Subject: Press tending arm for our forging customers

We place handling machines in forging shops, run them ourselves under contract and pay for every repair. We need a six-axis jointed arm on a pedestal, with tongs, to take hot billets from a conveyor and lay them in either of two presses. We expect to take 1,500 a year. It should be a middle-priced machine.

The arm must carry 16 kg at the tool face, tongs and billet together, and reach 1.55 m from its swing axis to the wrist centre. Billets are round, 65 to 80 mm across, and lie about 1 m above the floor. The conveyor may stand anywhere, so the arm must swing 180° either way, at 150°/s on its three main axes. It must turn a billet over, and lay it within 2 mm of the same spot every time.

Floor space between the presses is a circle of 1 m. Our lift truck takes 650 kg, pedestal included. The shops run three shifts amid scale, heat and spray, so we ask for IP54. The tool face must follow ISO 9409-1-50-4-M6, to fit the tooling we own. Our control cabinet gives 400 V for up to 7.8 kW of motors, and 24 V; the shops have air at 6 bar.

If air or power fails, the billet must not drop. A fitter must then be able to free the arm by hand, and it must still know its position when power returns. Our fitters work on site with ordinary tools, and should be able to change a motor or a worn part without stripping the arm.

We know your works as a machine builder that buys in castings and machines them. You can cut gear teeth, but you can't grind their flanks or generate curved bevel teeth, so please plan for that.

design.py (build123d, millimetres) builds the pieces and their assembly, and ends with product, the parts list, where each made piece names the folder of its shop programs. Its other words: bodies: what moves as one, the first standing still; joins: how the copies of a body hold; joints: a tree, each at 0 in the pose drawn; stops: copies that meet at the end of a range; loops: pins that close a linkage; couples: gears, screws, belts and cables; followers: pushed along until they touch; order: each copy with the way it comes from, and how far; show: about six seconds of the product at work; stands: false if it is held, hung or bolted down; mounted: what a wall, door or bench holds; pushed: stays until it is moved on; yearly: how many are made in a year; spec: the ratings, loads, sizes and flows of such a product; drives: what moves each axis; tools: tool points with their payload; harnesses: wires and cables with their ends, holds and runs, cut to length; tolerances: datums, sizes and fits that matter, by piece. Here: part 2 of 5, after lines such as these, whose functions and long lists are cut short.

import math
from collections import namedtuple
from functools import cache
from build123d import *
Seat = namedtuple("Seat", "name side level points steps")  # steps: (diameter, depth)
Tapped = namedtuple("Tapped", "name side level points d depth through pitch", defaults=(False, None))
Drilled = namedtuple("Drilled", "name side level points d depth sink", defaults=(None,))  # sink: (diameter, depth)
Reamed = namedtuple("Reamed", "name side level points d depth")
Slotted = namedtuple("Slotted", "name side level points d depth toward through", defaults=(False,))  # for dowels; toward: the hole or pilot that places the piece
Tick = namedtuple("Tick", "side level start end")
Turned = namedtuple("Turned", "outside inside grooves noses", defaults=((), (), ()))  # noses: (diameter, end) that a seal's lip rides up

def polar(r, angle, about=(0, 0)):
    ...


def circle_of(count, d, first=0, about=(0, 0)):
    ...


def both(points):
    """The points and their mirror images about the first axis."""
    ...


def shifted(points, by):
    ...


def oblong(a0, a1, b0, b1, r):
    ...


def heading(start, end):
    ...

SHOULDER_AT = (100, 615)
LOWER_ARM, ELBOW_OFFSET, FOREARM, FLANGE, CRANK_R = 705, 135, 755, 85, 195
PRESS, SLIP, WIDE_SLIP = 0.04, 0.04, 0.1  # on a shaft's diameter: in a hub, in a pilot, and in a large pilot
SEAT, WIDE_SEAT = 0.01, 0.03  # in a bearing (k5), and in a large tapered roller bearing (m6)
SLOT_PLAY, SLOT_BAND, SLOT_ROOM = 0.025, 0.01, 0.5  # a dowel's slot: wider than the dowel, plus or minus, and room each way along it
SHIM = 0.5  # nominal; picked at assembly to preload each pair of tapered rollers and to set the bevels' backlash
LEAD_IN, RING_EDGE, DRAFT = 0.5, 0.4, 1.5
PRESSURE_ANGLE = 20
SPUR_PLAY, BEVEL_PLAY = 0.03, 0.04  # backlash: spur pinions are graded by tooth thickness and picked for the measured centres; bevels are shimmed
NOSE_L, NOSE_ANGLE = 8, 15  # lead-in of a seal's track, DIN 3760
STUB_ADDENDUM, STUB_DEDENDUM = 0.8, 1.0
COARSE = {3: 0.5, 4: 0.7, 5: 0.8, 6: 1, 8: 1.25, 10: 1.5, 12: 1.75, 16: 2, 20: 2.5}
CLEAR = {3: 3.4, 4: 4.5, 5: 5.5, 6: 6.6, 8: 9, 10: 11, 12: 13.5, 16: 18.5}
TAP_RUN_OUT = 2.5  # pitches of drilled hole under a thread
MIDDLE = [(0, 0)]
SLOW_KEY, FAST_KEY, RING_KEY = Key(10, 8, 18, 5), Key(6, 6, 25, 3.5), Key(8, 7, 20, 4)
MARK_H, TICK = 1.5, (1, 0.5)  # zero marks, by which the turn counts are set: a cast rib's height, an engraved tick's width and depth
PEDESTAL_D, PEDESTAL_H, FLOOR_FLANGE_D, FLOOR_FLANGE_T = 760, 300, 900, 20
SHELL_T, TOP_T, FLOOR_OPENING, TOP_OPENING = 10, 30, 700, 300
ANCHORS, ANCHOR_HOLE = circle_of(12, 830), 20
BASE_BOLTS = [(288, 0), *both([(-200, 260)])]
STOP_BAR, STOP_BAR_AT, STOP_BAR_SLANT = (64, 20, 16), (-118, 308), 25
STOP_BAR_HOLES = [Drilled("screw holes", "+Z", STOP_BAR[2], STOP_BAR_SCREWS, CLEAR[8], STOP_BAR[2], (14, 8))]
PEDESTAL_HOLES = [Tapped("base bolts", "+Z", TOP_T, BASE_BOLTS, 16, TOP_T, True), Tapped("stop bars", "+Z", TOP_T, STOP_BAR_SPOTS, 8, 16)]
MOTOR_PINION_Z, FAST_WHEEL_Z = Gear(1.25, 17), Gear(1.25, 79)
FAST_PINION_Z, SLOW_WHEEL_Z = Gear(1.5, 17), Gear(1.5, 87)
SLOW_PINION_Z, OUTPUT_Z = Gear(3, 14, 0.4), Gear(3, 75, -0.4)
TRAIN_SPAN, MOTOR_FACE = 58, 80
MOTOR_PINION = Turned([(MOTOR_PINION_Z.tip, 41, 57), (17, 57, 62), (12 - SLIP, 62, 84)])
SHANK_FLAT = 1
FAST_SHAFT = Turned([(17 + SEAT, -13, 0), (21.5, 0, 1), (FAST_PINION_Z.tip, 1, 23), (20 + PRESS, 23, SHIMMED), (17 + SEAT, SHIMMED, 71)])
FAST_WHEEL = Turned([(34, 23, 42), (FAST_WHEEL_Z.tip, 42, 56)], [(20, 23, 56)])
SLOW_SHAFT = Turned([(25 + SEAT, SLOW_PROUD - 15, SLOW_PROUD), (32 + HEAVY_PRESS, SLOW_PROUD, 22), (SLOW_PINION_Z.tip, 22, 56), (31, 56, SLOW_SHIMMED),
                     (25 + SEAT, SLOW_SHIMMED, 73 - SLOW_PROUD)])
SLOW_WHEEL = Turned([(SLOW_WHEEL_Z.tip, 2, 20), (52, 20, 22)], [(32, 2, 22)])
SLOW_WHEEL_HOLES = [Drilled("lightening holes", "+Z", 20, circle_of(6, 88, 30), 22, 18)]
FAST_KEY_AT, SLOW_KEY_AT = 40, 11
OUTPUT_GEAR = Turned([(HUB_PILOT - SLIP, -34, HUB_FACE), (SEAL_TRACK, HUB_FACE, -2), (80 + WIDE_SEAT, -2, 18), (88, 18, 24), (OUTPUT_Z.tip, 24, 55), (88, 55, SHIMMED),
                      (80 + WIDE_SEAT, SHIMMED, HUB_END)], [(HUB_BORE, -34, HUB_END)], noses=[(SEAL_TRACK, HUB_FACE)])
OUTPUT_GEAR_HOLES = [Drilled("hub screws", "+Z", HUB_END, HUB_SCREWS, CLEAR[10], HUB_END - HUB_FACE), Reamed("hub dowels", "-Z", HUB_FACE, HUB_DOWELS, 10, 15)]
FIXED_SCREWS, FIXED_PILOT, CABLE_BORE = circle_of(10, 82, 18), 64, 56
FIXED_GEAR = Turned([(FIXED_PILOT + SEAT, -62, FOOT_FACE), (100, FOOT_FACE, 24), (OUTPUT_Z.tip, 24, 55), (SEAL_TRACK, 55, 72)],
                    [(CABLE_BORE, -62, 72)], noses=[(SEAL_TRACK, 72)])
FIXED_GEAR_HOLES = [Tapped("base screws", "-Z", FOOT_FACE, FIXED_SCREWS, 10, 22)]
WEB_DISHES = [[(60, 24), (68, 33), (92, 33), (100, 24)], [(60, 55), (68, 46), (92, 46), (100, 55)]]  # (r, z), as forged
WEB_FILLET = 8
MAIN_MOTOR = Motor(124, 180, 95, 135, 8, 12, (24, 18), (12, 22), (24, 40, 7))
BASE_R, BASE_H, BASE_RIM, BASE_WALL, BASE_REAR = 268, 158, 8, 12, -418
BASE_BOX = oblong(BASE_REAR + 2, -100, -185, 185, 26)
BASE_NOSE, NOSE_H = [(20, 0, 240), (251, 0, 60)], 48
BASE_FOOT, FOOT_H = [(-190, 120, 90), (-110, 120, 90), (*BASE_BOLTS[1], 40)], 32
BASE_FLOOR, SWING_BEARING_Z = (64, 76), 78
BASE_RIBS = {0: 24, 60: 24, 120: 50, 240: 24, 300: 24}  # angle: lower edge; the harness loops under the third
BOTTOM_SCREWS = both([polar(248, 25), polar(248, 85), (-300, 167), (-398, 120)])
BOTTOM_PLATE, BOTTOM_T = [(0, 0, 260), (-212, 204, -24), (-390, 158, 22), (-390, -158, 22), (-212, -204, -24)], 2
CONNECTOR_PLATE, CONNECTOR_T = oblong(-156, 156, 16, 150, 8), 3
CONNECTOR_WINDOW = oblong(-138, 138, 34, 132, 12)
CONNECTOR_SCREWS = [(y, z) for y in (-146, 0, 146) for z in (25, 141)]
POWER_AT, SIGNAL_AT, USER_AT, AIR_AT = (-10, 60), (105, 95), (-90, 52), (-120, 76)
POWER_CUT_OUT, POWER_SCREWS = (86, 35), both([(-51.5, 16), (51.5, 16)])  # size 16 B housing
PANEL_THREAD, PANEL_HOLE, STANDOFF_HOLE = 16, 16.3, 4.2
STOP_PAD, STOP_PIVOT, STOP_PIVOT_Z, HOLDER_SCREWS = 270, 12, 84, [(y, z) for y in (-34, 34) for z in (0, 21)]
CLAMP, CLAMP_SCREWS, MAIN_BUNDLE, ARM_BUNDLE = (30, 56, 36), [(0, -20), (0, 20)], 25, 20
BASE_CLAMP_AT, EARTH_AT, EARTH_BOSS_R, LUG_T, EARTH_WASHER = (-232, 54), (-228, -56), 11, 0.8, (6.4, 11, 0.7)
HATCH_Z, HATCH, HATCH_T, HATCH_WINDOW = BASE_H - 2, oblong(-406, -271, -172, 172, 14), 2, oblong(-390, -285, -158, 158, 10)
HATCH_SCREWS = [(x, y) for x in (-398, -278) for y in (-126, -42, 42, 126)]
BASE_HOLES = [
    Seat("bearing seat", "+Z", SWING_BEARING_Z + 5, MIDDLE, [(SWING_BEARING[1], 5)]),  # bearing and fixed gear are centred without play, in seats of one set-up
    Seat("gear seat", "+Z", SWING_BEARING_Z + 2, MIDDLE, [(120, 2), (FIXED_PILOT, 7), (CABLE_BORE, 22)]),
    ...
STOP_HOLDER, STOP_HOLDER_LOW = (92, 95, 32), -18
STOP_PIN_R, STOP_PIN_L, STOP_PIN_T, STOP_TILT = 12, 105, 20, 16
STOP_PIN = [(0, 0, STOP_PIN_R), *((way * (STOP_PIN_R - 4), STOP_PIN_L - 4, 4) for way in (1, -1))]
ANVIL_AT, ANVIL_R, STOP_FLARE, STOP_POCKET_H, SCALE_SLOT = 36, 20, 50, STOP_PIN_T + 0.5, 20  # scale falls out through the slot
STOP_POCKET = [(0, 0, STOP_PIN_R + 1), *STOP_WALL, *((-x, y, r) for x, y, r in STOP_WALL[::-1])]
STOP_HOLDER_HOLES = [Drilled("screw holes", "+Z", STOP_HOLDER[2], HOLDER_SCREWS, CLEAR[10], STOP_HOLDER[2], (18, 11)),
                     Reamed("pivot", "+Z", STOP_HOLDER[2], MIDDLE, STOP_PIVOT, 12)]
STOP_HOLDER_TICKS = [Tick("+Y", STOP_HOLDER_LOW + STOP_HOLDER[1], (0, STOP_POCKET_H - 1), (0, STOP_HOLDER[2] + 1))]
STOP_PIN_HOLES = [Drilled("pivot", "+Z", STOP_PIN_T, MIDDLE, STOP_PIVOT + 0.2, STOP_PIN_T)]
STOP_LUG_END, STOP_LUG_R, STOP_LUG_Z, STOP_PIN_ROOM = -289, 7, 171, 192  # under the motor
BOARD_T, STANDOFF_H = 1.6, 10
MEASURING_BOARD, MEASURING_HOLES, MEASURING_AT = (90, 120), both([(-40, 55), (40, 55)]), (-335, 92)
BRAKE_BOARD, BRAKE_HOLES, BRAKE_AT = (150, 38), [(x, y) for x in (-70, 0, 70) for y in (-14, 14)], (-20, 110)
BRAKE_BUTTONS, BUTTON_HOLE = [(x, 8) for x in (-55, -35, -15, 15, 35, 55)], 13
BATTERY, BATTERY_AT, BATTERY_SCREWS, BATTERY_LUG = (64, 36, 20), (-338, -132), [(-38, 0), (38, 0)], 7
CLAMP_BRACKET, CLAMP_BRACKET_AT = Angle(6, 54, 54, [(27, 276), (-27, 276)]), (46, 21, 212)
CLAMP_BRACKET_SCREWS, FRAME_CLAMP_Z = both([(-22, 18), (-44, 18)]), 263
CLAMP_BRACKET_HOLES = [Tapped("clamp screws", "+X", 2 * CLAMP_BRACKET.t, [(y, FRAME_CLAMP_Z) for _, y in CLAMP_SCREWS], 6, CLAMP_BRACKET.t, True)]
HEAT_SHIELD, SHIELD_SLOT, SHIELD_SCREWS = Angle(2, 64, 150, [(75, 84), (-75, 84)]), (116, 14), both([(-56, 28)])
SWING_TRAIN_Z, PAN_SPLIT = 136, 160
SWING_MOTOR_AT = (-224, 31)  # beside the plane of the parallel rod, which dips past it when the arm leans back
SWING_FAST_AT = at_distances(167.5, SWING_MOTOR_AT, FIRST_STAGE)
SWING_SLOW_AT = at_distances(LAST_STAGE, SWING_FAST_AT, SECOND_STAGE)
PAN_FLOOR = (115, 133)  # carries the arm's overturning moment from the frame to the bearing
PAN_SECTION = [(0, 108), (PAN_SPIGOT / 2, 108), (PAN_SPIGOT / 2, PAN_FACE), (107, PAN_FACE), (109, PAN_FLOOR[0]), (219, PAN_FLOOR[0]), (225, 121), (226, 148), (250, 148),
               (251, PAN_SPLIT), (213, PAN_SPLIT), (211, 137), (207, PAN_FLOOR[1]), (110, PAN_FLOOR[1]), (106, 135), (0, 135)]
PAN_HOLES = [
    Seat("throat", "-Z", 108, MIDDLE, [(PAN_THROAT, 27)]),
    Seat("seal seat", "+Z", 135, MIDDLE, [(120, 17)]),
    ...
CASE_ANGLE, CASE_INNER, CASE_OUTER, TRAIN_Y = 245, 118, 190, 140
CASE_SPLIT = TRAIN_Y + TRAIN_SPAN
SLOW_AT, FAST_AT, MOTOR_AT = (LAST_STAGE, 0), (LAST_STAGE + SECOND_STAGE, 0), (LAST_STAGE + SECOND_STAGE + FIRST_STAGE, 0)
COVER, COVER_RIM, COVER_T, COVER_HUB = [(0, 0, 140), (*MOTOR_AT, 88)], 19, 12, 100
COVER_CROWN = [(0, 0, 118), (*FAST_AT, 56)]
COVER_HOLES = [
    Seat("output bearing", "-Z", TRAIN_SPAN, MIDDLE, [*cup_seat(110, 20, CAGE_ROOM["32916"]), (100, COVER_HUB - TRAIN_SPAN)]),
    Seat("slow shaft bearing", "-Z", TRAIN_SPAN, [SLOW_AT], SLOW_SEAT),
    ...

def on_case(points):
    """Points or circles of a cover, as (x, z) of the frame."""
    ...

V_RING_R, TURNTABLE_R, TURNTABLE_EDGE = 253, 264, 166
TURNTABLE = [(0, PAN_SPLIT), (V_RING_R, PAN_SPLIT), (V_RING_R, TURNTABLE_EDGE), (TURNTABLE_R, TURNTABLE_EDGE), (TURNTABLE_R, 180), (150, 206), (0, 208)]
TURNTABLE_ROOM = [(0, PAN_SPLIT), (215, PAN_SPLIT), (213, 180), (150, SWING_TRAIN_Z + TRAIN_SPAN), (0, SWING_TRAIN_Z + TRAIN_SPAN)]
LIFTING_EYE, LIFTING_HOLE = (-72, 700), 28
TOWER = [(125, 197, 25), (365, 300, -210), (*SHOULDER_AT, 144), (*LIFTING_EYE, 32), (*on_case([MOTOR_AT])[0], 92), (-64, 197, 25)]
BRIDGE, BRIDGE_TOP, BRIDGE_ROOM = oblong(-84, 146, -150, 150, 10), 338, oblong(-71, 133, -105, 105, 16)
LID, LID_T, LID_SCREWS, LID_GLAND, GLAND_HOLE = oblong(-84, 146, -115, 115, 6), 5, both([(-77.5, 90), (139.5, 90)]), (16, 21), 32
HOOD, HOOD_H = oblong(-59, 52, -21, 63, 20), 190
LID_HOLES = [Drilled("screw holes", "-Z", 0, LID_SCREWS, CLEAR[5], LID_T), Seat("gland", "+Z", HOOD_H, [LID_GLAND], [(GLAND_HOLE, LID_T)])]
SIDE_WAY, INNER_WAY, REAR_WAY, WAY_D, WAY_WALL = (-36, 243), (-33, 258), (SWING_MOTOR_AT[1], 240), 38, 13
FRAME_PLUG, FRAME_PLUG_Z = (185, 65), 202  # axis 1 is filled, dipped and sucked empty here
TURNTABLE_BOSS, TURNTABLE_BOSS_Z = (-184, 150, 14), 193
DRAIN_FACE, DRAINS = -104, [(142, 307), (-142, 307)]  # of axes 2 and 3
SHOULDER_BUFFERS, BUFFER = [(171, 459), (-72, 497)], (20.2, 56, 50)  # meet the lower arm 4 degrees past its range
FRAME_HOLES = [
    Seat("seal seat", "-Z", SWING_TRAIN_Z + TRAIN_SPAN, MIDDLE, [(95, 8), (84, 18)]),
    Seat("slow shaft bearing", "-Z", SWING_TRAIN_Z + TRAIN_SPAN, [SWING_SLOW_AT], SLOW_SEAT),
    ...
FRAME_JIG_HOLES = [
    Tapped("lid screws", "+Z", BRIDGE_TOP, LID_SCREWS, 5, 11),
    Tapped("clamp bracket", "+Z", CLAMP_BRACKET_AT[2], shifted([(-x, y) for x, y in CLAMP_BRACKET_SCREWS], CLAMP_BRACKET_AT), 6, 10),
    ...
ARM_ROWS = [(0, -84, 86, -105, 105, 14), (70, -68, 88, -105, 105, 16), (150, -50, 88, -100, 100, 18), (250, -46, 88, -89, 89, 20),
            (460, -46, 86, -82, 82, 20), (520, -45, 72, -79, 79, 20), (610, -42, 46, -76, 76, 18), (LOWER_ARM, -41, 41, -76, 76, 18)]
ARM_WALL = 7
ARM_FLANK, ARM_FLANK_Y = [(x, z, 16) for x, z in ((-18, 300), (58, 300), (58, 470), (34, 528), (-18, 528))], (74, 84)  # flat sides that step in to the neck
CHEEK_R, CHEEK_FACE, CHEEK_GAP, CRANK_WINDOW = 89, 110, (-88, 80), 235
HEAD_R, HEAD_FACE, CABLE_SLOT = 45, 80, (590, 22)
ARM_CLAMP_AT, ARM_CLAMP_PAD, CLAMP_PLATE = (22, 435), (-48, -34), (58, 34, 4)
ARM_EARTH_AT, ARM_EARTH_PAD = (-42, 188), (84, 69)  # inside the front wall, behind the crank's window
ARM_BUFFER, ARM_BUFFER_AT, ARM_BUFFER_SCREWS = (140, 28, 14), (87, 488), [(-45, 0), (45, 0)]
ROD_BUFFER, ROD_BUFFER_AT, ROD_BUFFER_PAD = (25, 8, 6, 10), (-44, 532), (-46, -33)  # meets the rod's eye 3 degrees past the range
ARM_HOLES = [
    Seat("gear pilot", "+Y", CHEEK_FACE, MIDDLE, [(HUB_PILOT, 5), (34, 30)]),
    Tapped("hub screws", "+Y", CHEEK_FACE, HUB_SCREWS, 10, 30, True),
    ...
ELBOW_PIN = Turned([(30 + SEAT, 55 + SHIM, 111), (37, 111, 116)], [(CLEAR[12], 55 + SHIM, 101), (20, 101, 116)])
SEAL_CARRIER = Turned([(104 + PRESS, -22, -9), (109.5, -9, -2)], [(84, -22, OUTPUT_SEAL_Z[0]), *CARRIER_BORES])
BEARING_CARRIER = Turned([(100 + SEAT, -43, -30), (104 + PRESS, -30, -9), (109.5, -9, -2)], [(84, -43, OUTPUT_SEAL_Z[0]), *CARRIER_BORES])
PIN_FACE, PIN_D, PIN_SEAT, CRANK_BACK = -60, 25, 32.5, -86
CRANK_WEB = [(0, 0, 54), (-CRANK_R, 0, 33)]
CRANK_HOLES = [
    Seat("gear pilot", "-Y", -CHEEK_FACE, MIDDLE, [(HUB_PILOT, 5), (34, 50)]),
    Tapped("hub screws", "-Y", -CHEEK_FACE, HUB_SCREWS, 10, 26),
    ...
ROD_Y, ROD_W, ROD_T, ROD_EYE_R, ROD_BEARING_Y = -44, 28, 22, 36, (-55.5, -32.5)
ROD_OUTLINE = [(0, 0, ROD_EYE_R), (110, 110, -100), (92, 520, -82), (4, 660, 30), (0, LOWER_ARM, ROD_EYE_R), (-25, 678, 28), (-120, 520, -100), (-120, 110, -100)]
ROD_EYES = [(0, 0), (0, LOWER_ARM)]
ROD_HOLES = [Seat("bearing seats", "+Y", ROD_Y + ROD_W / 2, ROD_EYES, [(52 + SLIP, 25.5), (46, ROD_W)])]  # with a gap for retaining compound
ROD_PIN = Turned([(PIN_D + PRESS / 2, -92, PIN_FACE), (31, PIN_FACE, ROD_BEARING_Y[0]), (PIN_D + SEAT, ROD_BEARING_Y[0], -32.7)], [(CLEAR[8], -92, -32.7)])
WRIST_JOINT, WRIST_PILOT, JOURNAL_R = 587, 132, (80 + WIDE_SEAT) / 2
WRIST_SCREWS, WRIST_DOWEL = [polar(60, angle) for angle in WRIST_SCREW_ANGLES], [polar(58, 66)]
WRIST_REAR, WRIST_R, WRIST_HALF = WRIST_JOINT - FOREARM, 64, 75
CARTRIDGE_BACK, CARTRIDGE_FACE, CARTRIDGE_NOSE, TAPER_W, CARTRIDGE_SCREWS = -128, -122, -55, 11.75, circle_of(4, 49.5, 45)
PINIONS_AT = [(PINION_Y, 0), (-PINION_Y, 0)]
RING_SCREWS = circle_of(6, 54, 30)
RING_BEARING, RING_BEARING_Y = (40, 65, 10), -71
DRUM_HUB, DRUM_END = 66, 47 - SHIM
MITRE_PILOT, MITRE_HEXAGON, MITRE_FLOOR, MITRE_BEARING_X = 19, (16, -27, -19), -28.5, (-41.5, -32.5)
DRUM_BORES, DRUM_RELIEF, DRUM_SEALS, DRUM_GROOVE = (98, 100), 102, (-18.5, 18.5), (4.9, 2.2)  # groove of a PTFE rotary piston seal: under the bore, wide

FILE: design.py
TILT_HOUSING = Turned([(DRUM_HUB, -41, -21), (DRUM_BORES[0] - 0.4, -21, -13), (DRUM_BORES[1] - 0.4, -13, 21), (DRUM_HUB, 21, DRUM_END)],
                      [(55, -41, -24), (48, -24, 24), (36, 24, 38), (42, 38, DRUM_END)],
                      [(bore - DRUM_GROOVE[0], z - DRUM_GROOVE[1] / 2, z + DRUM_GROOVE[1] / 2) for bore, z in zip(DRUM_BORES, DRUM_SEALS)])
TILT_ROOM = (46, 52)
TILT_HOLES = [
    Seat("front bearing", "+X", 50, MIDDLE, [(32, 18), (28, 25)]),
    Seat("rear bearing", "-X", -50, MIDDLE, [(32, 50 + MITRE_BEARING_X[1]), (28, 25)]),
    Tapped("ring gear screws", "+Z", DRUM_END, RING_SCREWS, 5, 13),
]
SIDE_FACE, SIDE_SCREWS, CAP_FACE, CAP_SCREWS = 68, circle_of(8, 112, 22.5), 69, circle_of(6, 76)
SIDE_COVER = Turned([(20 + PRESS / 2, 38, 53 + SHIM), (26, 53 + SHIM, 62), (DRUM_RELIEF - WIDE_SLIP, 62, SIDE_FACE), (124, SIDE_FACE, WRIST_HALF)])
SIDE_PLUG = (-34, 0)
SIDE_COVER_HOLES = [Drilled("screw holes", "+Z", WRIST_HALF, SIDE_SCREWS, CLEAR[4], 7, (8, 4)), Tapped("grease plug", "+Z", WRIST_HALF, [SIDE_PLUG], 12, 13, True, 1.5)]
BEARING_CAP = Turned([(87, CAP_FACE, 76)], [(RING_BEARING[1] + WIDE_SLIP, CAP_FACE, -RING_BEARING_Y), (58, -RING_BEARING_Y, 72), (0, 72, 76)])
BEARING_CAP_HOLES = [Drilled("screw holes", "+Z", 76, CAP_SCREWS, CLEAR[4], 7, (8, 4))]
WRIST_CLIP_AT, WRIST_CLIP_FACE = (-100, 14), 77
WRIST_HOLES = [
    Seat("forearm pilot", "-X", WRIST_REAR, MIDDLE, [(WRIST_PILOT, 3)]),
    Seat("cartridges", "-X", CARTRIDGE_FACE - 2, PINIONS_AT, [(58, 2), (42, 70), (30, 79)]),
    Tapped("cartridge screws", "-X", CARTRIDGE_FACE, [(y + a, b) for y, _ in PINIONS_AT for a, b in CARTRIDGE_SCREWS], 4, 12),
    Tapped("forearm screws", "-X", WRIST_REAR + 3, WRIST_SCREWS, 6, 17),
    Reamed("forearm dowel", "-X", WRIST_REAR + 3, WRIST_DOWEL, 6, 9),
    Seat("drum bore", "+Y", WRIST_HALF, MIDDLE, [(125, WRIST_HALF - SIDE_FACE), (DRUM_RELIEF, 52), (DRUM_BORES[1], 89), (DRUM_BORES[0], 99)]),
    Tapped("cover screws", "+Y", SIDE_FACE, SIDE_SCREWS, 4, 11),
    Tapped("hose clip", "+Y", WRIST_CLIP_FACE, [WRIST_CLIP_AT], 5, 10),
    Seat("bearing cap", "-Y", -WRIST_HALF, MIDDLE, [(88, WRIST_HALF - CAP_FACE), (RING_BEARING[1], 14), (58, 17)]),
    Tapped("cap screws", "-Y", -CAP_FACE, CAP_SCREWS, 4, 11, True),
]
TOOL_PILOT, TOOL_SCREWS, TOOL_DOWEL = 31.5, circle_of(4, 50, 45), [(0, 25)]  # ISO 9409-1-50-4-M6
TOOL_DISC = Turned([(15.5, MITRE_FLOOR + SHIM, -26.5), (MITRE_PILOT + PRESS / 2, -26.5, -13), (20 + SEAT, -13, 39), (24, 39, 73), (63, 73, FLANGE)],
                   [(CLEAR[6], MITRE_FLOOR + SHIM, -2), (10.5, -2, 79), (TOOL_PILOT, 79, FLANGE)])
TOOL_HEXAGON, TOOL_HEXAGON_END = [(*corner, 1) for corner in circle_of(6, (MITRE_HEXAGON[0] - 2 + SEAT) / math.cos(math.radians(30)))], -18.5
TOOL_DISC_HOLES = [Tapped("tool screws", "+Z", FLANGE, TOOL_SCREWS, 6, 12, True), Reamed("tool dowel", "+Z", FLANGE, TOOL_DOWEL, 6, 12)]
TOOL_TICKS = [Tick("+Y", 31.5, (0, 72), (0, FLANGE + 1))]
DRUM_TICKS = [Tick("-Y", -49.8, (0, -11), (0, 11)), Tick("-Y", -49.8, (-5, 0), (5, 0))]

# ---- Tongs; z runs out from the tool face, x across the jaws
ADAPTER_H, GRIPPER_SCREWS = 38, both([(-40, 15.5), (40, 15.5)])
ADAPTER = Turned([(TOOL_PILOT - SLIP, -5, 0), (63, 0, 26), (96, 26, ADAPTER_H)], [(20, -5, ADAPTER_H)])
ADAPTER_HOLES = [
    Drilled("flange screws", "+Z", ADAPTER_H, TOOL_SCREWS, CLEAR[6], ADAPTER_H, (11, 8)),
    Tapped("gripper screws", "+Z", ADAPTER_H, GRIPPER_SCREWS, 5, 12, True),
    Reamed("dowel", "-Z", 0, TOOL_DOWEL, 6, 9),
]
GRIPPER, JAW_X, JAW_GUIDE, JAW_STROKE = (140, 50, 55), 24, (2, 48), 20
GRIPPER_PORTS, GRIPPER_SOCKET, ELBOW_FITTING_H = [(-12, 32), (-12, 46)], (-40, 39), 8
FINGER_T, FINGER_SCREWS, BILLET_AT = 10, [(JAW_X, 65), (JAW_X, 79)], 240
VEE_ROOT, VEE_TIPS, VEE_ANGLE = 36, 23, 120  # for billets of 63 to 82 mm; the mouth opens to 86
VEE_HALF = (VEE_ROOT - VEE_TIPS) * math.tan(math.radians(VEE_ANGLE / 2))
FINGER = [(14, 57), (34, 57), (34, 110), (51, 215), (51, 252), (34, 272), (VEE_TIPS, 272), (VEE_TIPS, BILLET_AT + VEE_HALF), (VEE_ROOT, BILLET_AT),
          (VEE_TIPS, BILLET_AT - VEE_HALF), (VEE_TIPS, 206), (28, 190), (14, 110)]
CENTRING, JAW_BACK = (6.4, 10 - SLIP / 2, 6), -17  # the gripper's centring sleeves carry the finger's moment
FINGER_HOLES = [Drilled("jaw screws", "+Z", FINGER_T, FINGER_SCREWS, CLEAR[6], FINGER_T, (10, 3.2))]
SHIELD_AT = 92
SHIELD_THREADS = [(y, SHIELD_AT + x) for x, y in SHIELD_SCREWS]
VALVE, COIL, VALVE_PORTS, FITTING = (30, 64, 36), 40, [(-8, 18), (8, 18)], 14
EXHAUSTS, SILENCER, G_EIGHTH = [(-22, 18), (22, 18)], (13, 32), (9.7, 0.907, 6)  # G1/8: diameter, pitch, length
PANEL_TAIL, PANEL_NOSE, WRIST_SOCKET_H = 13, 16, 6
CLIP, CLIP_EYE = (12, 12, 2.4), (14, 8.5)  # hose clip: bore, width, doubled tab; its eye beside and above the screw
SHELF_CLIP_AT, TONGS_CLIP_AT = (-8, 36), (33, 7)


# ======== Features that many pieces share; each works on the BuildPart that is open

SIDES = {"+X": (1, 0, 0), "-X": (-1, 0, 0), "+Y": (0, 1, 0), "-Y": (0, -1, 0), "+Z": (0, 0, 1), "-Z": (0, 0, -1)}


def plane(side, level=0):
    normal = SIDES[side]
    return Plane([abs(n) * level for n in normal], x_dir=(0, 1, 0) if side[1] == "X" else (1, 0, 0), z_dir=normal)


def seen_from(side, points):
    """Points or circles as they lie in the plane of that side."""
    return [(p[0], -p[1], *p[2:]) for p in points[::-1]] if side in ("-Z", "+Y", "-X") else list(points)


def at(side, level=0, point=(0, 0), spin=0):
    return plane(side, level).location * Pos(*seen_from(side, [point])[0]) * Rot(0, 0, spin)


def outline(circles, grow=0):
    """The sketch inside a belt laid round the circles."""
    circles = [(a, b, r + grow) for a, b, r in circles]
    with BuildSketch(mode=Mode.PRIVATE) as sketch:
        if len(circles) == 1:
            with Locations(circles[0][:2]):
                Circle(circles[0][2])
        else:
            pairs = list(zip(circles, circles[1:] + circles[:1]))
            normals = [math.degrees(math.atan2(q[1] - p[1], q[0] - p[0]) - math.acos((p[2] - q[2]) / math.dist(p[:2], q[:2]))) for p, q in pairs]
            with BuildLine():
                for (p, q), before, after in zip(pairs, normals[-1:] + normals, normals):
                    wrap = (after - before) % 360 if p[2] > 0 else -((before - after) % 360)
                    ThreePointArc(*(polar(p[2], before + wrap * part, p) for part in (0, 0.5, 1)))
                    Line(polar(p[2], after, p), polar(q[2], after, q))
            make_face()
    return sketch.sketch


def slab(side, start, end, circles, draft=0, edge=0, grow=0, mode=Mode.ADD):
    """An outline drawn out from one level to another, with draft and a rounded far edge."""
    with BuildPart(mode=Mode.PRIVATE) as block:
        extrude(outline(seen_from(side, circles), grow), abs(end - start), taper=draft)
        if edge:
            fillet(block.faces().sort_by(Axis.Z)[-1].edges(), edge)
    add(block.part.moved(plane(side, start).location), mode=mode)


def spun(section, side="+Z", round_at=(), mode=Mode.ADD):
    """A section of (r, z) revolved about the axis of that side; round_at lists (corner, radius)."""
    axis = plane(side)
    with BuildSketch(Plane(axis.origin, x_dir=axis.x_dir, z_dir=-axis.y_dir), mode=Mode.PRIVATE) as sketch:
        with BuildLine():
            Polyline(*section, close=True)
        make_face()
        for corner, radius in round_at:
            fillet(sketch.vertices().sort_by_distance((*corner, 0))[0], radius)
    revolve(sketch.sketch, Axis(axis.origin, axis.z_dir), mode=mode)


def stepped(steps):
    return [(d / 2, z) for d, *ends in steps for z in ends]


def section_of(outside, inside=()):
    """The closed half section of a turned piece, with a lead-in chamfer on each square edge."""
    corners = [*outside, *(inside[::-1] or [(0, outside[-1][1]), (0, outside[0][1])])]
    corners = [Vector(p) for p, q in zip(corners, corners[1:] + corners[:1]) if p != q]
    section = []
    for a, b, c in zip(corners[-1:] + corners, corners, corners[1:] + corners[:1]):
        come, go = (b - a).normalized(), (c - b).normalized()
        square = come.cross(go).Z > 0.999 and b.X > 0 and min((b - a).length, (c - b).length) > 2.5 * LEAD_IN
        section += [b - come * LEAD_IN, b + go * LEAD_IN] if square else [b]
    return [(p.X, p.Y) for p in section]


def turned_section(sizes):
    outside = stepped(sizes.outside)
    for d, end in sizes.noses:
        k = outside.index((d / 2, end))
        way = -1 if k % 2 else 1
        outside[k:k + 1] = [(d / 2 - NOSE_L * math.tan(math.radians(NOSE_ANGLE)), end), (d / 2, end + way * NOSE_L)][::way]
    return section_of(outside, stepped(sizes.inside))


def cut_grooves(sizes):
    for d, start, end in sizes.grooves:
        spun([(d / 2, start), (d, start), (d, end), (d / 2, end)], mode=Mode.SUBTRACT)


def turn(sizes):
    spun(turned_section(sizes))
    cut_grooves(sizes)


def has_lead_in(d, top, depth):
    return depth - top > 2.5 and top < max(60, d)


def hole_section(feature):
    """(r, depth) down the wall of a machined hole."""
    if isinstance(feature, Seat):
        wall, top = [], 0
        for d, depth in feature.steps:
            wall += [(d / 2 + LEAD_IN, top), (d / 2, top + LEAD_IN)] if has_lead_in(d, top, depth) else [(d / 2, top)]
            wall.append((d / 2, top := depth))
        return wall
    wall = [(feature.d / 2, 0), (feature.d / 2, feature.depth)]
    if isinstance(feature, Tapped) and not feature.through:
        pitch = feature.pitch or COARSE[feature.d]
        wall += [((feature.d - pitch) / 2, feature.depth + run_out) for run_out in (0, TAP_RUN_OUT * pitch)]
    if isinstance(feature, Reamed):
        wall += [(feature.d / 2 - 0.1, feature.depth + run_out) for run_out in (0, 1)]
    if isinstance(feature, Drilled) and feature.sink:
        wall[:1] = [(feature.sink[0] / 2, 0), (feature.sink[0] / 2, feature.sink[1]), (feature.d / 2, feature.sink[1])]
    return wall


def slot_outlines(feature):
    return [[(*polar(way * SLOT_ROOM, heading(point, feature.toward), point), (feature.d + SLOT_PLAY) / 2) for way in (-1, 1)] for point in feature.points]


def machine(features):
    """Bores the seats, drills, taps and reams the holes, and mills the dowel slots."""
    for feature in features:
        if isinstance(feature, Slotted):
            for ends in slot_outlines(feature):
                slab(feature.side, feature.level - sum(SIDES[feature.side]) * feature.depth, feature.level, ends, mode=Mode.SUBTRACT)
            continue
        wall = [(r, -depth) for r, depth in hole_section(feature)]
        with BuildPart(mode=Mode.PRIVATE) as cutter:
            spun([(0, 0), *wall, (0, wall[-1][1])])
        add([cutter.part.moved(at(feature.side, feature.level, point)) for point in feature.points], mode=Mode.SUBTRACT)


def eased(rows, count=13):
    """Rows at even steps, on curves that pass through the given ones and never overshoot them."""
    rates = [[(v - u) / (b[0] - a[0]) for u, v in zip(a, b)] for a, b in zip(rows, rows[1:])]
    slopes = [rates[0], *([2 * p * q / (p + q) if p * q > 0 else 0 for p, q in zip(a, b)] for a, b in zip(rates, rates[1:])), rates[-1]]
    for step in range(count):
        level = rows[0][0] + (rows[-1][0] - rows[0][0]) * step / (count - 1)
        k = max(i for i in range(len(rates)) if rows[i][0] <= level)
        h = rows[k + 1][0] - rows[k][0]
        t = (level - rows[k][0]) / h
        yield [a + (b - a) * t * t * (3 - 2 * t) + h * t * (1 - t) * (p * (1 - t) - q * t) for a, b, p, q in zip(rows[k], rows[k + 1], slopes[k], slopes[k + 1])]


def flowing(along, rows, mode=Mode.ADD):
    """A cast body lofted along X or Z through rounded sections that have draft to both sides of the parting."""
    sections = []
    for level, low, high, right, left, r in eased(rows):
        parting = 0 if right < 0 < left else (right + left) / 2
        lean = [abs(y - parting) * math.tan(math.radians(DRAFT)) for y in (right, left)]
        across = Plane.XY.offset(level) if along == "Z" else Plane((level, 0, 0), x_dir=(0, 0, 1), z_dir=(-1, 0, 0))
        with BuildSketch(across, mode=Mode.PRIVATE) as sketch:
            Polygon((low, parting), (low + lean[0], right), (high - lean[0], right), (high, parting), (high - lean[1], left), (low + lean[1], left), align=None)
            fillet([v for v in sketch.vertices() if abs(v.Y - parting) > 1], r)
        sections.append(sketch.sketch)
    loft(sections, mode=mode)


def flank(module, teeth, shift, root, tip, thinning):
    """Points up one side of the tooth gap that lies on the x axis: the root, then nine on the involute."""
    angle, pitch = math.radians(PRESSURE_ANGLE), module * teeth / 2
    base = pitch * math.cos(angle)
    half_gap = (module * (math.pi / 2 - 2 * shift * math.tan(angle)) + thinning) / (2 * pitch)
    start, points = max(base, root), []
    for r in (root, *(start + (tip - start) * (k / 8) ** 2 for k in range(9))):
        roll = math.acos(min(1, base / r))
        points.append(polar(r, math.degrees(half_gap + math.tan(roll) - roll - math.tan(angle) + angle)))
    return points


def gap_sketch(points):
    with BuildSketch(mode=Mode.PRIVATE) as gap:
        with BuildLine():
            for way in (1, -1):
                root, *involute = [(x, way * y) for x, y in points]
                Spline(*involute)
                if root != involute[0]:
                    Line(root, involute[0])
            for x, y in (points[0], points[-1]):
                Line((x, y), (x, -y))
        make_face()
    return gap.sketch


def tooth_span(sizes, gear):
    return next((start, end) for d, start, end in sizes.outside if d == gear.tip)


def hob(sizes, gear):
    """Involute teeth on the step that has the gear's tip diameter; one tooth points along x."""
    start, end = tooth_span(sizes, gear)
    gap = gap_sketch(flank(*gear, gear.tip / 2 - 2.25 * gear.module, gear.tip / 2 + 0.25 * gear.module, SPUR_PLAY / 2))
    gaps = [gap.face().moved(Pos(0, 0, start) * Rot(0, 0, 360 * (k + 0.5) / gear.teeth)) for k in range(gear.teeth)]
    extrude(gaps, end - start, dir=(0, 0, 1), mode=Mode.SUBTRACT)


def bevel_gap(gear):
    """The plane of the back cone at the heel of the gap on x, and the flank's points in it."""
    r = gear.module * gear.teeth / 2
    back = r / math.cos(gear.cone)
    outward = Vector(math.cos(gear.cone), 0, math.sin(gear.cone))
    heel = Plane(Vector(r, 0, -r / math.tan(gear.cone)) - outward * back, x_dir=outward, z_dir=outward.cross(Vector(0, 1, 0)))
    root, tip = back - gear.module * (STUB_DEDENDUM - gear.shift), back + gear.module * (STUB_ADDENDUM + gear.shift + 0.35)
    return heel, flank(gear.module, 2 * back / gear.module, gear.shift, root, tip, BEVEL_PLAY / 2)


def cut_bevel(gear):
    heel, points = bevel_gap(gear)
    with BuildPart(mode=Mode.PRIVATE) as gap:
        loft([Plane(heel.origin * part, heel.x_dir, heel.z_dir) * gap_sketch([(x * part, y * part) for x, y in points]) for part in (0.6, 1.08)], ruled=True)
    add([gap.part.moved(Rot(0, 0, 360 * (k + 0.5) / gear.teeth)) for k in range(gear.teeth)], mode=Mode.SUBTRACT)


def key_floor(sizes, key, z):
    return next(round(d) / 2 for d, start, end in sizes.outside if start < z < end) - key.depth


def keyseat(sizes, key, z):
    floor, half = key_floor(sizes, key, z), (key.length - key.width) / 2
    slab("+X", floor, floor + key.height, [(0, z - half, key.width / 2), (0, z + half, key.width / 2)], mode=Mode.SUBTRACT)


def keyway_top(bore, key):
    return bore / 2 + key.height - key.depth + 0.2


def keyway(bore, key):
    Box(keyway_top(bore, key), key.width + SLIP / 2, 2 * FOREARM, align=(Align.MIN, Align.CENTER, Align.CENTER), mode=Mode.SUBTRACT)


def block(x0, x1, y0, y1, z0, z1, mode=Mode.ADD):
    with Locations((x0, y0, z0)):
        Box(x1 - x0, y1 - y0, z1 - z0, align=Align.MIN, mode=mode)


def pierce(side, start, end, points, d):
    with Locations(*(at(side, start, point) for point in points)):
        Cylinder(d / 2, abs(end - start), align=(Align.CENTER, Align.CENTER, Align.MIN), mode=Mode.SUBTRACT)


def hexagon(across, start, end, mode=Mode.ADD):
    with BuildSketch(Plane.XY.offset(start), mode=Mode.PRIVATE) as plan:
        RegularPolygon(across / 2, 6, major_radius=False)
    extrude(plan.sketch, end - start, mode=mode)


def zero_rib(side, level, start, end):
    way = sum(SIDES[side])
    slab(side, level - 2 * way * MARK_H, level + way * MARK_H, [(*start, 2), (*end, 2)], 12)


def engrave(ticks):
    width, depth = TICK
    for side, level, *ends in ticks:
        way = sum(SIDES[side])
        slab(side, level - way * depth, level + way * depth, [(*end, width / 2) for end in ends], mode=Mode.SUBTRACT)


def bend_angle(sizes):
    """A foot along -x, a bend at x = 0 and an upright."""
    t, half = sizes.t, sizes.width / 2
    block(-sizes.foot, 0, -half, half, 0, t)
    with BuildSketch(Plane.YZ, mode=Mode.PRIVATE) as strip:
        Rectangle(sizes.width, t, align=(Align.CENTER, Align.MIN))
    revolve(strip.sketch, Axis((0, 0, 2 * t), (0, -1, 0)), 90)
    with BuildSketch(Plane.YZ.offset(t), mode=Mode.PRIVATE) as upright:
        Polygon((-half, 2 * t), (half, 2 * t), *sizes.upright, align=None)
        fillet(upright.vertices().group_by(Axis.Y)[-1], 5)
    extrude(upright.sketch, t, dir=(1, 0, 0))


# ======== Pedestal and base

def make_pedestal_flange():
    with BuildPart() as flange:
        with BuildSketch():
            Circle(FLOOR_FLANGE_D / 2)
            Circle(FLOOR_OPENING / 2, mode=Mode.SUBTRACT)
            with Locations(*ANCHORS):
                Circle(ANCHOR_HOLE / 2, mode=Mode.SUBTRACT)
        extrude(amount=FLOOR_FLANGE_T)
    return flange.part


def make_pedestal_shell():
    with BuildPart() as shell:
        with BuildSketch():
            Circle(PEDESTAL_D / 2)
            Circle(PEDESTAL_D / 2 - SHELL_T, mode=Mode.SUBTRACT)
        extrude(amount=PEDESTAL_H - FLOOR_FLANGE_T - TOP_T)
    return shell.part


def make_pedestal_top():
    with BuildPart() as top:
        with BuildSketch():
            Circle(PEDESTAL_D / 2)
            Circle(TOP_OPENING / 2, mode=Mode.SUBTRACT)
        extrude(amount=TOP_T)
        machine(PEDESTAL_HOLES)
    return top.part


def make_stop_bar():
    with BuildPart() as bar:
        Box(*STOP_BAR, align=(Align.CENTER, Align.CENTER, Align.MIN))
        machine(STOP_BAR_HOLES)
    return bar.part

def cast_base():
    with BuildPart() as base:
        slab("+Z", BASE_RIM, BASE_H, [(0, 0, BASE_R)], DRAFT)
        slab("+Z", BASE_RIM, HATCH_Z, BASE_BOX, DRAFT, edge=5)
        slab("+Z", BASE_RIM, NOSE_H, BASE_NOSE, 4, edge=4)
        slab("+Z", BASE_RIM, FOOT_H, BASE_FOOT, 4, edge=5)
        slab("+Z", BASE_RIM, FOOT_H, seen_from("-Z", BASE_FOOT), 4, edge=5)
        for bolt in BASE_BOLTS:
            slab("-Z", BASE_RIM, 0, [(*bolt, 21)], 5)
        slab("-X", BASE_REAR + 12, BASE_REAR, CONNECTOR_PLATE)
        slab("+X", BASE_R - 14, STOP_PAD, oblong(-STOP_HOLDER[0] / 2, STOP_HOLDER[0] / 2, NOSE_H - 8, 155, 5))
        # Cable room under the floor, and board room in the rear box
        with BuildPart(mode=Mode.SUBTRACT):
            slab("+Z", BASE_RIM, BASE_H - BASE_WALL, BASE_BOX, DRAFT, edge=5, grow=-BASE_WALL)
            slab("+Z", BASE_FLOOR[0], BASE_H, [(0, 0, BASE_R - 3)], mode=Mode.SUBTRACT)
            slab("+Z", BASE_RIM, BASE_FLOOR[0], [(0, 0, BASE_R - BASE_WALL)], DRAFT, edge=6)
            for screw in BOTTOM_SCREWS:
                slab("+Z", BASE_RIM, 28, [(*screw, 13)], edge=4, mode=Mode.SUBTRACT)
            for angle, low in BASE_RIBS.items():
                slab("-Z", BASE_FLOOR[0], low, [(*polar(68, angle), 6), (*polar(BASE_R - 8, angle), 6)], 2, mode=Mode.SUBTRACT)
        # Boss under the fixed gear, with a bell mouth for the harness; pads of the cable clamp and the earth screw
        slab("-Z", BASE_FLOOR[0], 58, [(0, 0, 58)], 20)
        slab("+Z", 58, BASE_FLOOR[0], [(0, 0, CABLE_BORE / 2 + 3)], 45, mode=Mode.SUBTRACT)
        slab("-Z", BASE_FLOOR[0], BASE_CLAMP_AT[1], oblong(BASE_CLAMP_AT[0] - 17, BASE_CLAMP_AT[0] + 17, -30, 30, 5), 5)
        slab("-Z", BASE_FLOOR[0], BASE_CLAMP_AT[1], [(*EARTH_AT, EARTH_BOSS_R)], 5)
        # Well for the gear pan, with the pads of the bearing and the fixed gear
        slab("-Z", BASE_H, BASE_FLOOR[1], [(0, 0, BASE_R - 13)], DRAFT, edge=6, mode=Mode.SUBTRACT)
        spun([(116, BASE_FLOOR[1]), (160, BASE_FLOOR[1]), (156, SWING_BEARING_Z + 5), (120, SWING_BEARING_Z + 5)])
        slab("+Z", BASE_FLOOR[1], SWING_BEARING_Z + 2, [(0, 0, 60)], 20)
        slab("+X", BASE_REAR, BASE_REAR + 20, CONNECTOR_WINDOW, mode=Mode.SUBTRACT)
        slab("-Z", HATCH_Z, BASE_H - BASE_WALL - 1, HATCH_WINDOW, 3, mode=Mode.SUBTRACT)
    return base.part


def make_base():
    with BuildPart() as base:
        add(cast_base())
        machine(BASE_HOLES)
    return base.part


def make_bottom_plate():
    with BuildPart() as plate:
        extrude(outline(BOTTOM_PLATE), BOTTOM_T)
        pierce("+Z", 0, BOTTOM_T, BOTTOM_SCREWS, CLEAR[5])
        pierce("+Z", 0, BOTTOM_T, shifted(MEASURING_HOLES, MEASURING_AT), STANDOFF_HOLE)
        pierce("+Z", 0, BOTTOM_T, shifted(BATTERY_SCREWS, BATTERY_AT), STANDOFF_HOLE)
    return plate.part


def make_service_cover():
    with BuildPart() as cover:
        extrude(outline(HATCH), HATCH_T)
        pierce("+Z", 0, HATCH_T, HATCH_SCREWS, CLEAR[5])
    return cover.part


def make_connector_plate():
    with BuildPart() as plate:
        with BuildSketch():
            add(outline(CONNECTOR_PLATE))
            with Locations(POWER_AT):
                RectangleRounded(*POWER_CUT_OUT, 3, mode=Mode.SUBTRACT)
        extrude(amount=CONNECTOR_T)
        pierce("+Z", 0, CONNECTOR_T, CONNECTOR_SCREWS, CLEAR[5])
        pierce("+Z", 0, CONNECTOR_T, shifted(POWER_SCREWS, POWER_AT), CLEAR[4])
        pierce("+Z", 0, CONNECTOR_T, shifted(BRAKE_HOLES, BRAKE_AT), STANDOFF_HOLE)
        pierce("+Z", 0, CONNECTOR_T, shifted(BRAKE_BUTTONS, BRAKE_AT), BUTTON_HOLE)
        pierce("+Z", 0, CONNECTOR_T, [SIGNAL_AT, USER_AT, AIR_AT], PANEL_HOLE)
    return plate.part


def make_stop_holder():
    with BuildPart() as holder:
        with Locations((0, STOP_HOLDER_LOW)):
            Box(*STOP_HOLDER, align=(Align.CENTER, Align.MIN, Align.MIN))
        slab("+Z", 0, STOP_POCKET_H, STOP_POCKET, mode=Mode.SUBTRACT)
        block(-SCALE_SLOT / 2, SCALE_SLOT / 2, STOP_HOLDER_LOW, 0, 0, STOP_POCKET_H, Mode.SUBTRACT)
        machine(STOP_HOLDER_HOLES)
        engrave(STOP_HOLDER_TICKS)
    return holder.part


def make_stop_pin():
    with BuildPart() as pin:
        extrude(outline(STOP_PIN), STOP_PIN_T)
        machine(STOP_PIN_HOLES)
    return pin.part


def make_measuring_board():
    with BuildPart() as board:
        Box(*MEASURING_BOARD, BOARD_T, align=(Align.CENTER, Align.CENTER, Align.MIN))
        pierce("+Z", 0, BOARD_T, MEASURING_HOLES, 3.2)
    return board.part


def make_brake_board():
    with BuildPart() as board:
        Box(*BRAKE_BOARD, BOARD_T, align=(Align.CENTER, Align.CENTER, Align.MIN))
        pierce("+Z", 0, BOARD_T, BRAKE_HOLES, 3.2)
    return board.part


# ======== Turning frame and the main gear trains

def cast_gear_pan():
    with BuildPart() as pan:
        spun(PAN_SECTION, round_at=[((226, 148), 1.5)])
        slab("+Z", PAN_FLOOR[1], SWING_TRAIN_Z, [(*SWING_SLOW_AT, 35)], 8)
        slab("+Z", PAN_FLOOR[1], SWING_TRAIN_Z, [(*SWING_FAST_AT, 31)], 8)
    return pan.part


def make_gear_pan():
    with BuildPart() as pan:
        add(cast_gear_pan())
        machine(PAN_HOLES)
    return pan.part


def cast_gear_case():
    """The left of the frame's two upright gear cases."""
    with BuildPart() as case:
        slab("+Y", CASE_INNER, CASE_OUTER, TOWER, DRAFT, edge=8)
        # Cored from the inside, round the gear room
        with BuildPart(mode=Mode.SUBTRACT):
            slab("+Y", CASE_INNER, CASE_OUTER - WAY_WALL, TOWER, DRAFT, edge=4, grow=-WAY_WALL)
            slab("+Y", CASE_INNER, CASE_OUTER, on_case(COVER), grow=-2, mode=Mode.SUBTRACT)
            pierce("+Y", CASE_INNER, CASE_OUTER, [LIFTING_EYE], 56)
            pierce("+Y", CASE_INNER, CASE_OUTER, [*SHOULDER_BUFFERS, (DRAIN_FACE + 30, DRAINS[0][1] + 4)], 48)
            block(-BASE_R, BASE_R, CASE_INNER, CASE_OUTER, PAN_SPLIT, 209, Mode.SUBTRACT)
        slab("+Y", CASE_OUTER - 10, CASE_SPLIT, on_case(COVER), DRAFT, grow=0.5)
        slab("-X", DRAIN_FACE + 12, DRAIN_FACE, [(*DRAINS[0], 13)])
        zero_rib("+Z", SHOULDER_AT[1] + TOWER[2][2], (SHOULDER_AT[0], CASE_INNER + 3), (SHOULDER_AT[0], CASE_INNER + 20))
        slab("-Y", CASE_SPLIT, CASE_INNER + 10, on_case(COVER), DRAFT, edge=6, grow=-COVER_RIM, mode=Mode.SUBTRACT)
        slab("+Y", CASE_INNER + 5, TRAIN_Y + 18, [(*SHOULDER_AT, 65)], 3)
        slab("+Y", CASE_INNER + 5, TRAIN_Y, on_case([(*SLOW_AT, 37)]), 5)
        slab("+Y", CASE_INNER + 5, TRAIN_Y, on_case([(*FAST_AT, 33)]), 5)
        pierce("+Y", CASE_INNER, CASE_SPLIT, [LIFTING_EYE], LIFTING_HOLE)
        pierce("+Y", CASE_INNER, CASE_SPLIT, [SIDE_WAY], WAY_D)
    return case.part


def cast_frame():
    ceiling, motor_face, pad = SWING_TRAIN_Z + TRAIN_SPAN, SWING_TRAIN_Z + MOTOR_FACE, MAIN_MOTOR.square / 2 + 3
    with BuildPart() as frame:
        add(cast_gear_case())
        mirror(about=Plane.XZ)
        with BuildPart():
            slab("+Z", 185, BRIDGE_TOP, BRIDGE)
            block(-BASE_R, BASE_R, -CASE_INNER, CASE_INNER, 185, BRIDGE_TOP, Mode.INTERSECT)
            slab("-Z", BRIDGE_TOP, 209, BRIDGE_ROOM, mode=Mode.SUBTRACT)
            pierce("+Y", -CASE_INNER, CASE_INNER, [INNER_WAY], WAY_D)
        spun(TURNTABLE, round_at=[(TURNTABLE[4], 12), (TURNTABLE[5], 100)])
        # Motor pad, which clears the stop pin but for its lug, and the hump over the axis 1 gears
        with BuildPart():
            slab("-Z", motor_face, 172, oblong(*(middle + way * pad for middle in SWING_MOTOR_AT for way in (-1, 1)), 26), 25)
            spun([(TURNTABLE_R - 1, PAN_SPLIT), (2 * BASE_R, PAN_SPLIT), (2 * BASE_R, STOP_PIN_ROOM), (TURNTABLE_R - 1, STOP_PIN_ROOM)], mode=Mode.SUBTRACT)
        slab("-X", 3 - TURNTABLE_R, STOP_LUG_END, [(*polar(r, 90 + way * STOP_TILT, (0, STOP_LUG_Z)), STOP_LUG_R) for r, way in ((0, 0), (38, -1), (38, 1))])
        slab("+Z", 176, motor_face - 1, [(*SWING_FAST_AT, 68), (*SWING_SLOW_AT, 43)], 5, edge=6)
        slab("+Z", 200, CLAMP_BRACKET_AT[2], oblong(44, 102, -8, 50, 6))
        zero_rib("+X", TURNTABLE_R, (0, TURNTABLE_EDGE + 3), (0, TURNTABLE_EDGE + 9))
        slab("+Z", 180, FRAME_PLUG_Z, [(*FRAME_PLUG, 22)], 15, edge=2)
        slab("+Z", 178, TURNTABLE_BOSS_Z, [TURNTABLE_BOSS], 15, edge=3)
        spun(TURNTABLE_ROOM, mode=Mode.SUBTRACT)
        slab("+Z", PAN_SPLIT, ceiling, [(*SWING_FAST_AT, 56), (*SWING_MOTOR_AT, 18)], DRAFT, mode=Mode.SUBTRACT)
        slab("+Z", PAN_SPLIT, ceiling, [(*SWING_SLOW_AT, 33)], DRAFT, mode=Mode.SUBTRACT)
        pierce("+X", -90, -60, [REAR_WAY], WAY_D)
    return frame.part


def make_frame():
    with BuildPart() as frame:
        add(cast_frame())
        machine(FRAME_HOLES + FRAME_JIG_HOLES)
    return frame.part


def cast_gear_cover():
    pad = MAIN_MOTOR.square / 2 + 3
    with BuildPart() as cover:
        slab("+Z", TRAIN_SPAN, TRAIN_SPAN + COVER_T, COVER, 3, edge=2)
        slab("+Z", TRAIN_SPAN + COVER_T, MOTOR_FACE - 1, COVER_CROWN, 40, edge=8)
        slab("+Z", MOTOR_FACE - 1, COVER_HUB, [(0, 0, 74)], 20, edge=5)
        slab("+Z", TRAIN_SPAN + COVER_T, MOTOR_FACE, oblong(MOTOR_AT[0] - pad, MOTOR_AT[0] + pad, -pad, pad, 18), 8)
    return cover.part


def make_gear_cover():
    with BuildPart() as cover:
        add(cast_gear_cover())
        machine(COVER_HOLES)
    return cover.part


def cast_frame_lid():
    with BuildPart() as lid:
        slab("+Z", 0, LID_T, LID, 3)
        slab("+Z", 0, HOOD_H, HOOD, DRAFT, edge=10)
        fillet(lid.faces().filter_by(Plane.XY).sort_by(Axis.Z)[1].inner_wires()[0].edges(), LID_T)
        slab("+Z", 0, HOOD_H - LID_T, HOOD, DRAFT, edge=10 - LID_T, grow=-LID_T, mode=Mode.SUBTRACT)
    return lid.part


def make_frame_lid():
    with BuildPart() as lid:
        add(cast_frame_lid())
        machine(LID_HOLES)
    return lid.part


def make_clamp_bracket():
    with BuildPart() as bracket:
        bend_angle(CLAMP_BRACKET)
        pierce("+Z", 0, CLAMP_BRACKET.t, CLAMP_BRACKET_SCREWS, CLEAR[6])
        machine(CLAMP_BRACKET_HOLES)
    return bracket.part


def make_fixed_gear():
    with BuildPart() as gear:
        turn(FIXED_GEAR)
        for dish in WEB_DISHES:
            spun(dish, round_at=[(corner, WEB_FILLET) for corner in dish[1:3]], mode=Mode.SUBTRACT)
        machine(FIXED_GEAR_HOLES)
        hob(FIXED_GEAR, OUTPUT_Z)
    return gear.part


def make_output_gear():
    with BuildPart() as gear:
        turn(OUTPUT_GEAR)
        for dish in WEB_DISHES:
            spun(dish, round_at=[(corner, WEB_FILLET) for corner in dish[1:3]], mode=Mode.SUBTRACT)
        machine(OUTPUT_GEAR_HOLES)
        hob(OUTPUT_GEAR, OUTPUT_Z)
    return gear.part


def pinion_shaft(sizes, gear, key, key_at):
    with BuildPart() as shaft:
        turn(sizes)
        keyseat(sizes, key, key_at)
        hob(sizes, gear)
    return shaft.part


def keyed_wheel(sizes, gear, key, holes=()):
    with BuildPart() as wheel:
        turn(sizes)
        keyway(sizes.inside[0][0], key)
        machine(holes)
        hob(sizes, gear)
    return wheel.part


def plug_in_pinion(sizes, gear, shank=0):
    """A pinion whose shank, with a driving flat, is bonded into the motor's shaft."""
    d, start, end = sizes.outside[shank]
    with BuildPart() as pinion:
        turn(sizes)
        block(round(d) / 2 - SHANK_FLAT, d, -d, d, start, end, Mode.SUBTRACT)
        hob(sizes, gear)
    return pinion.part


def make_slow_shaft():
    return pinion_shaft(SLOW_SHAFT, SLOW_PINION_Z, SLOW_KEY, SLOW_KEY_AT)


def make_slow_wheel():
    return keyed_wheel(SLOW_WHEEL, SLOW_WHEEL_Z, SLOW_KEY, SLOW_WHEEL_HOLES)


def make_fast_shaft():
    return pinion_shaft(FAST_SHAFT, FAST_PINION_Z, FAST_KEY, FAST_KEY_AT)


def make_fast_wheel():
    return keyed_wheel(FAST_WHEEL, FAST_WHEEL_Z, FAST_KEY)


def make_motor_pinion():
    return plug_in_pinion(MOTOR_PINION, MOTOR_PINION_Z, shank=-1)


def turned_piece(sizes, holes=()):
    with BuildPart() as piece:
        turn(sizes)
        machine(holes)
    return piece.part


def make_seal_carrier():
    return turned_piece(SEAL_CARRIER)


def make_bearing_carrier():
    return turned_piece(BEARING_CARRIER)


# ======== Lower arm, crank and rod

def cast_lower_arm():
    room = [(z, rear + ARM_WALL, front - ARM_WALL, right + ARM_WALL, left - ARM_WALL, r - 5) for z, rear, front, right, left, r in ARM_ROWS]
    room[0], room[-1] = (-1, *room[0][1:]), (LOWER_ARM - 30, *room[-1][1:])
    with BuildPart() as arm:
        flowing("Z", ARM_ROWS)
        for side, way in (("+Y", 1), ("-Y", -1)):
            slab(side, 0, way * HEAD_FACE, [(0, LOWER_ARM, HEAD_R)], DRAFT, edge=3)
            slab(side, *(way * y for y in ARM_FLANK_Y), ARM_FLANK, 30)
        slab("+X", 70, ARM_BUFFER_AT[0], oblong(-62, 62, ARM_BUFFER_AT[1] - 15, ARM_BUFFER_AT[1] + 15, 5))
        flowing("Z", room, Mode.SUBTRACT)
        # Window for the crank, and slot for the harness at the elbow
        slab("-X", 0, -CHEEK_R - 1, [(-68, -25, 20), (60, -25, 20), (42, CRANK_WINDOW - 20, 20), (-38, CRANK_WINDOW - 50, 50)], mode=Mode.SUBTRACT)
        slab("-X", 20, -HEAD_R - 5, [(0, CABLE_SLOT[0], CABLE_SLOT[1]), (0, LOWER_ARM + HEAD_R, CABLE_SLOT[1])], mode=Mode.SUBTRACT)
        # Cheeks on the shoulder axis
        slab("+Y", CHEEK_GAP[1], CHEEK_FACE, [(0, 0, CHEEK_R)], DRAFT, edge=4)
        slab("-Y", CHEEK_GAP[0], -CHEEK_FACE, [(0, 0, CHEEK_R)], DRAFT, edge=4)
        slab("+X", *ARM_CLAMP_PAD, oblong(ARM_CLAMP_AT[0] - 31, ARM_CLAMP_AT[0] + 31, ARM_CLAMP_AT[1] - 19, ARM_CLAMP_AT[1] + 19, 5))
        slab("+X", *ROD_BUFFER_PAD, [(*ROD_BUFFER_AT, 14)])
        slab("-X", *ARM_EARTH_PAD, [(*ARM_EARTH_AT, EARTH_BOSS_R)], 5)
        zero_rib("+Y", 99, (0, 152), (0, 170))
        zero_rib("+Y", 76, (0, 614), (0, 632))
    return arm.part


def make_lower_arm():
    with BuildPart() as arm:
        add(cast_lower_arm())
        machine(ARM_HOLES)
    return arm.part


def make_clamp_plate():
    with BuildPart() as plate:
        with BuildSketch():
            RectangleRounded(*CLAMP_PLATE[:2], 4)
            with Locations(*((y, x) for x, y in CLAMP_SCREWS)):
                Circle(CLEAR[6] / 2, mode=Mode.SUBTRACT)
        extrude(amount=CLAMP_PLATE[2])
    return plate.part


def cast_crank():
    with BuildPart() as crank:
        slab("-Y", PIN_FACE, CRANK_BACK, CRANK_WEB, 3, edge=4)
        slab("-Y", CRANK_BACK, -CHEEK_FACE, [(0, 0, 40)], DRAFT)
        slab("-Y", CRANK_BACK, -CHEEK_FACE, [(-CRANK_R, 0, 24)], 5)
    return crank.part


def make_crank():
    with BuildPart() as crank:
        add(cast_crank())
        machine(CRANK_HOLES)
    return crank.part


def cast_parallel_rod():
    with BuildPart() as rod:
        for side, way in (("+Y", 1), ("-Y", -1)):
            slab(side, ROD_Y, ROD_Y + way * ROD_T / 2, ROD_OUTLINE, 4, edge=4)
            for eye in ROD_EYES:
                slab(side, ROD_Y, ROD_Y + way * ROD_W / 2, [(*eye, ROD_EYE_R - 2)], 4)
    return rod.part


def make_parallel_rod():
    with BuildPart() as rod:
        add(cast_parallel_rod())
        machine(ROD_HOLES)
    return rod.part


def make_rod_pin():
    return turned_piece(ROD_PIN)


def make_elbow_pin():
    return turned_piece(ELBOW_PIN)
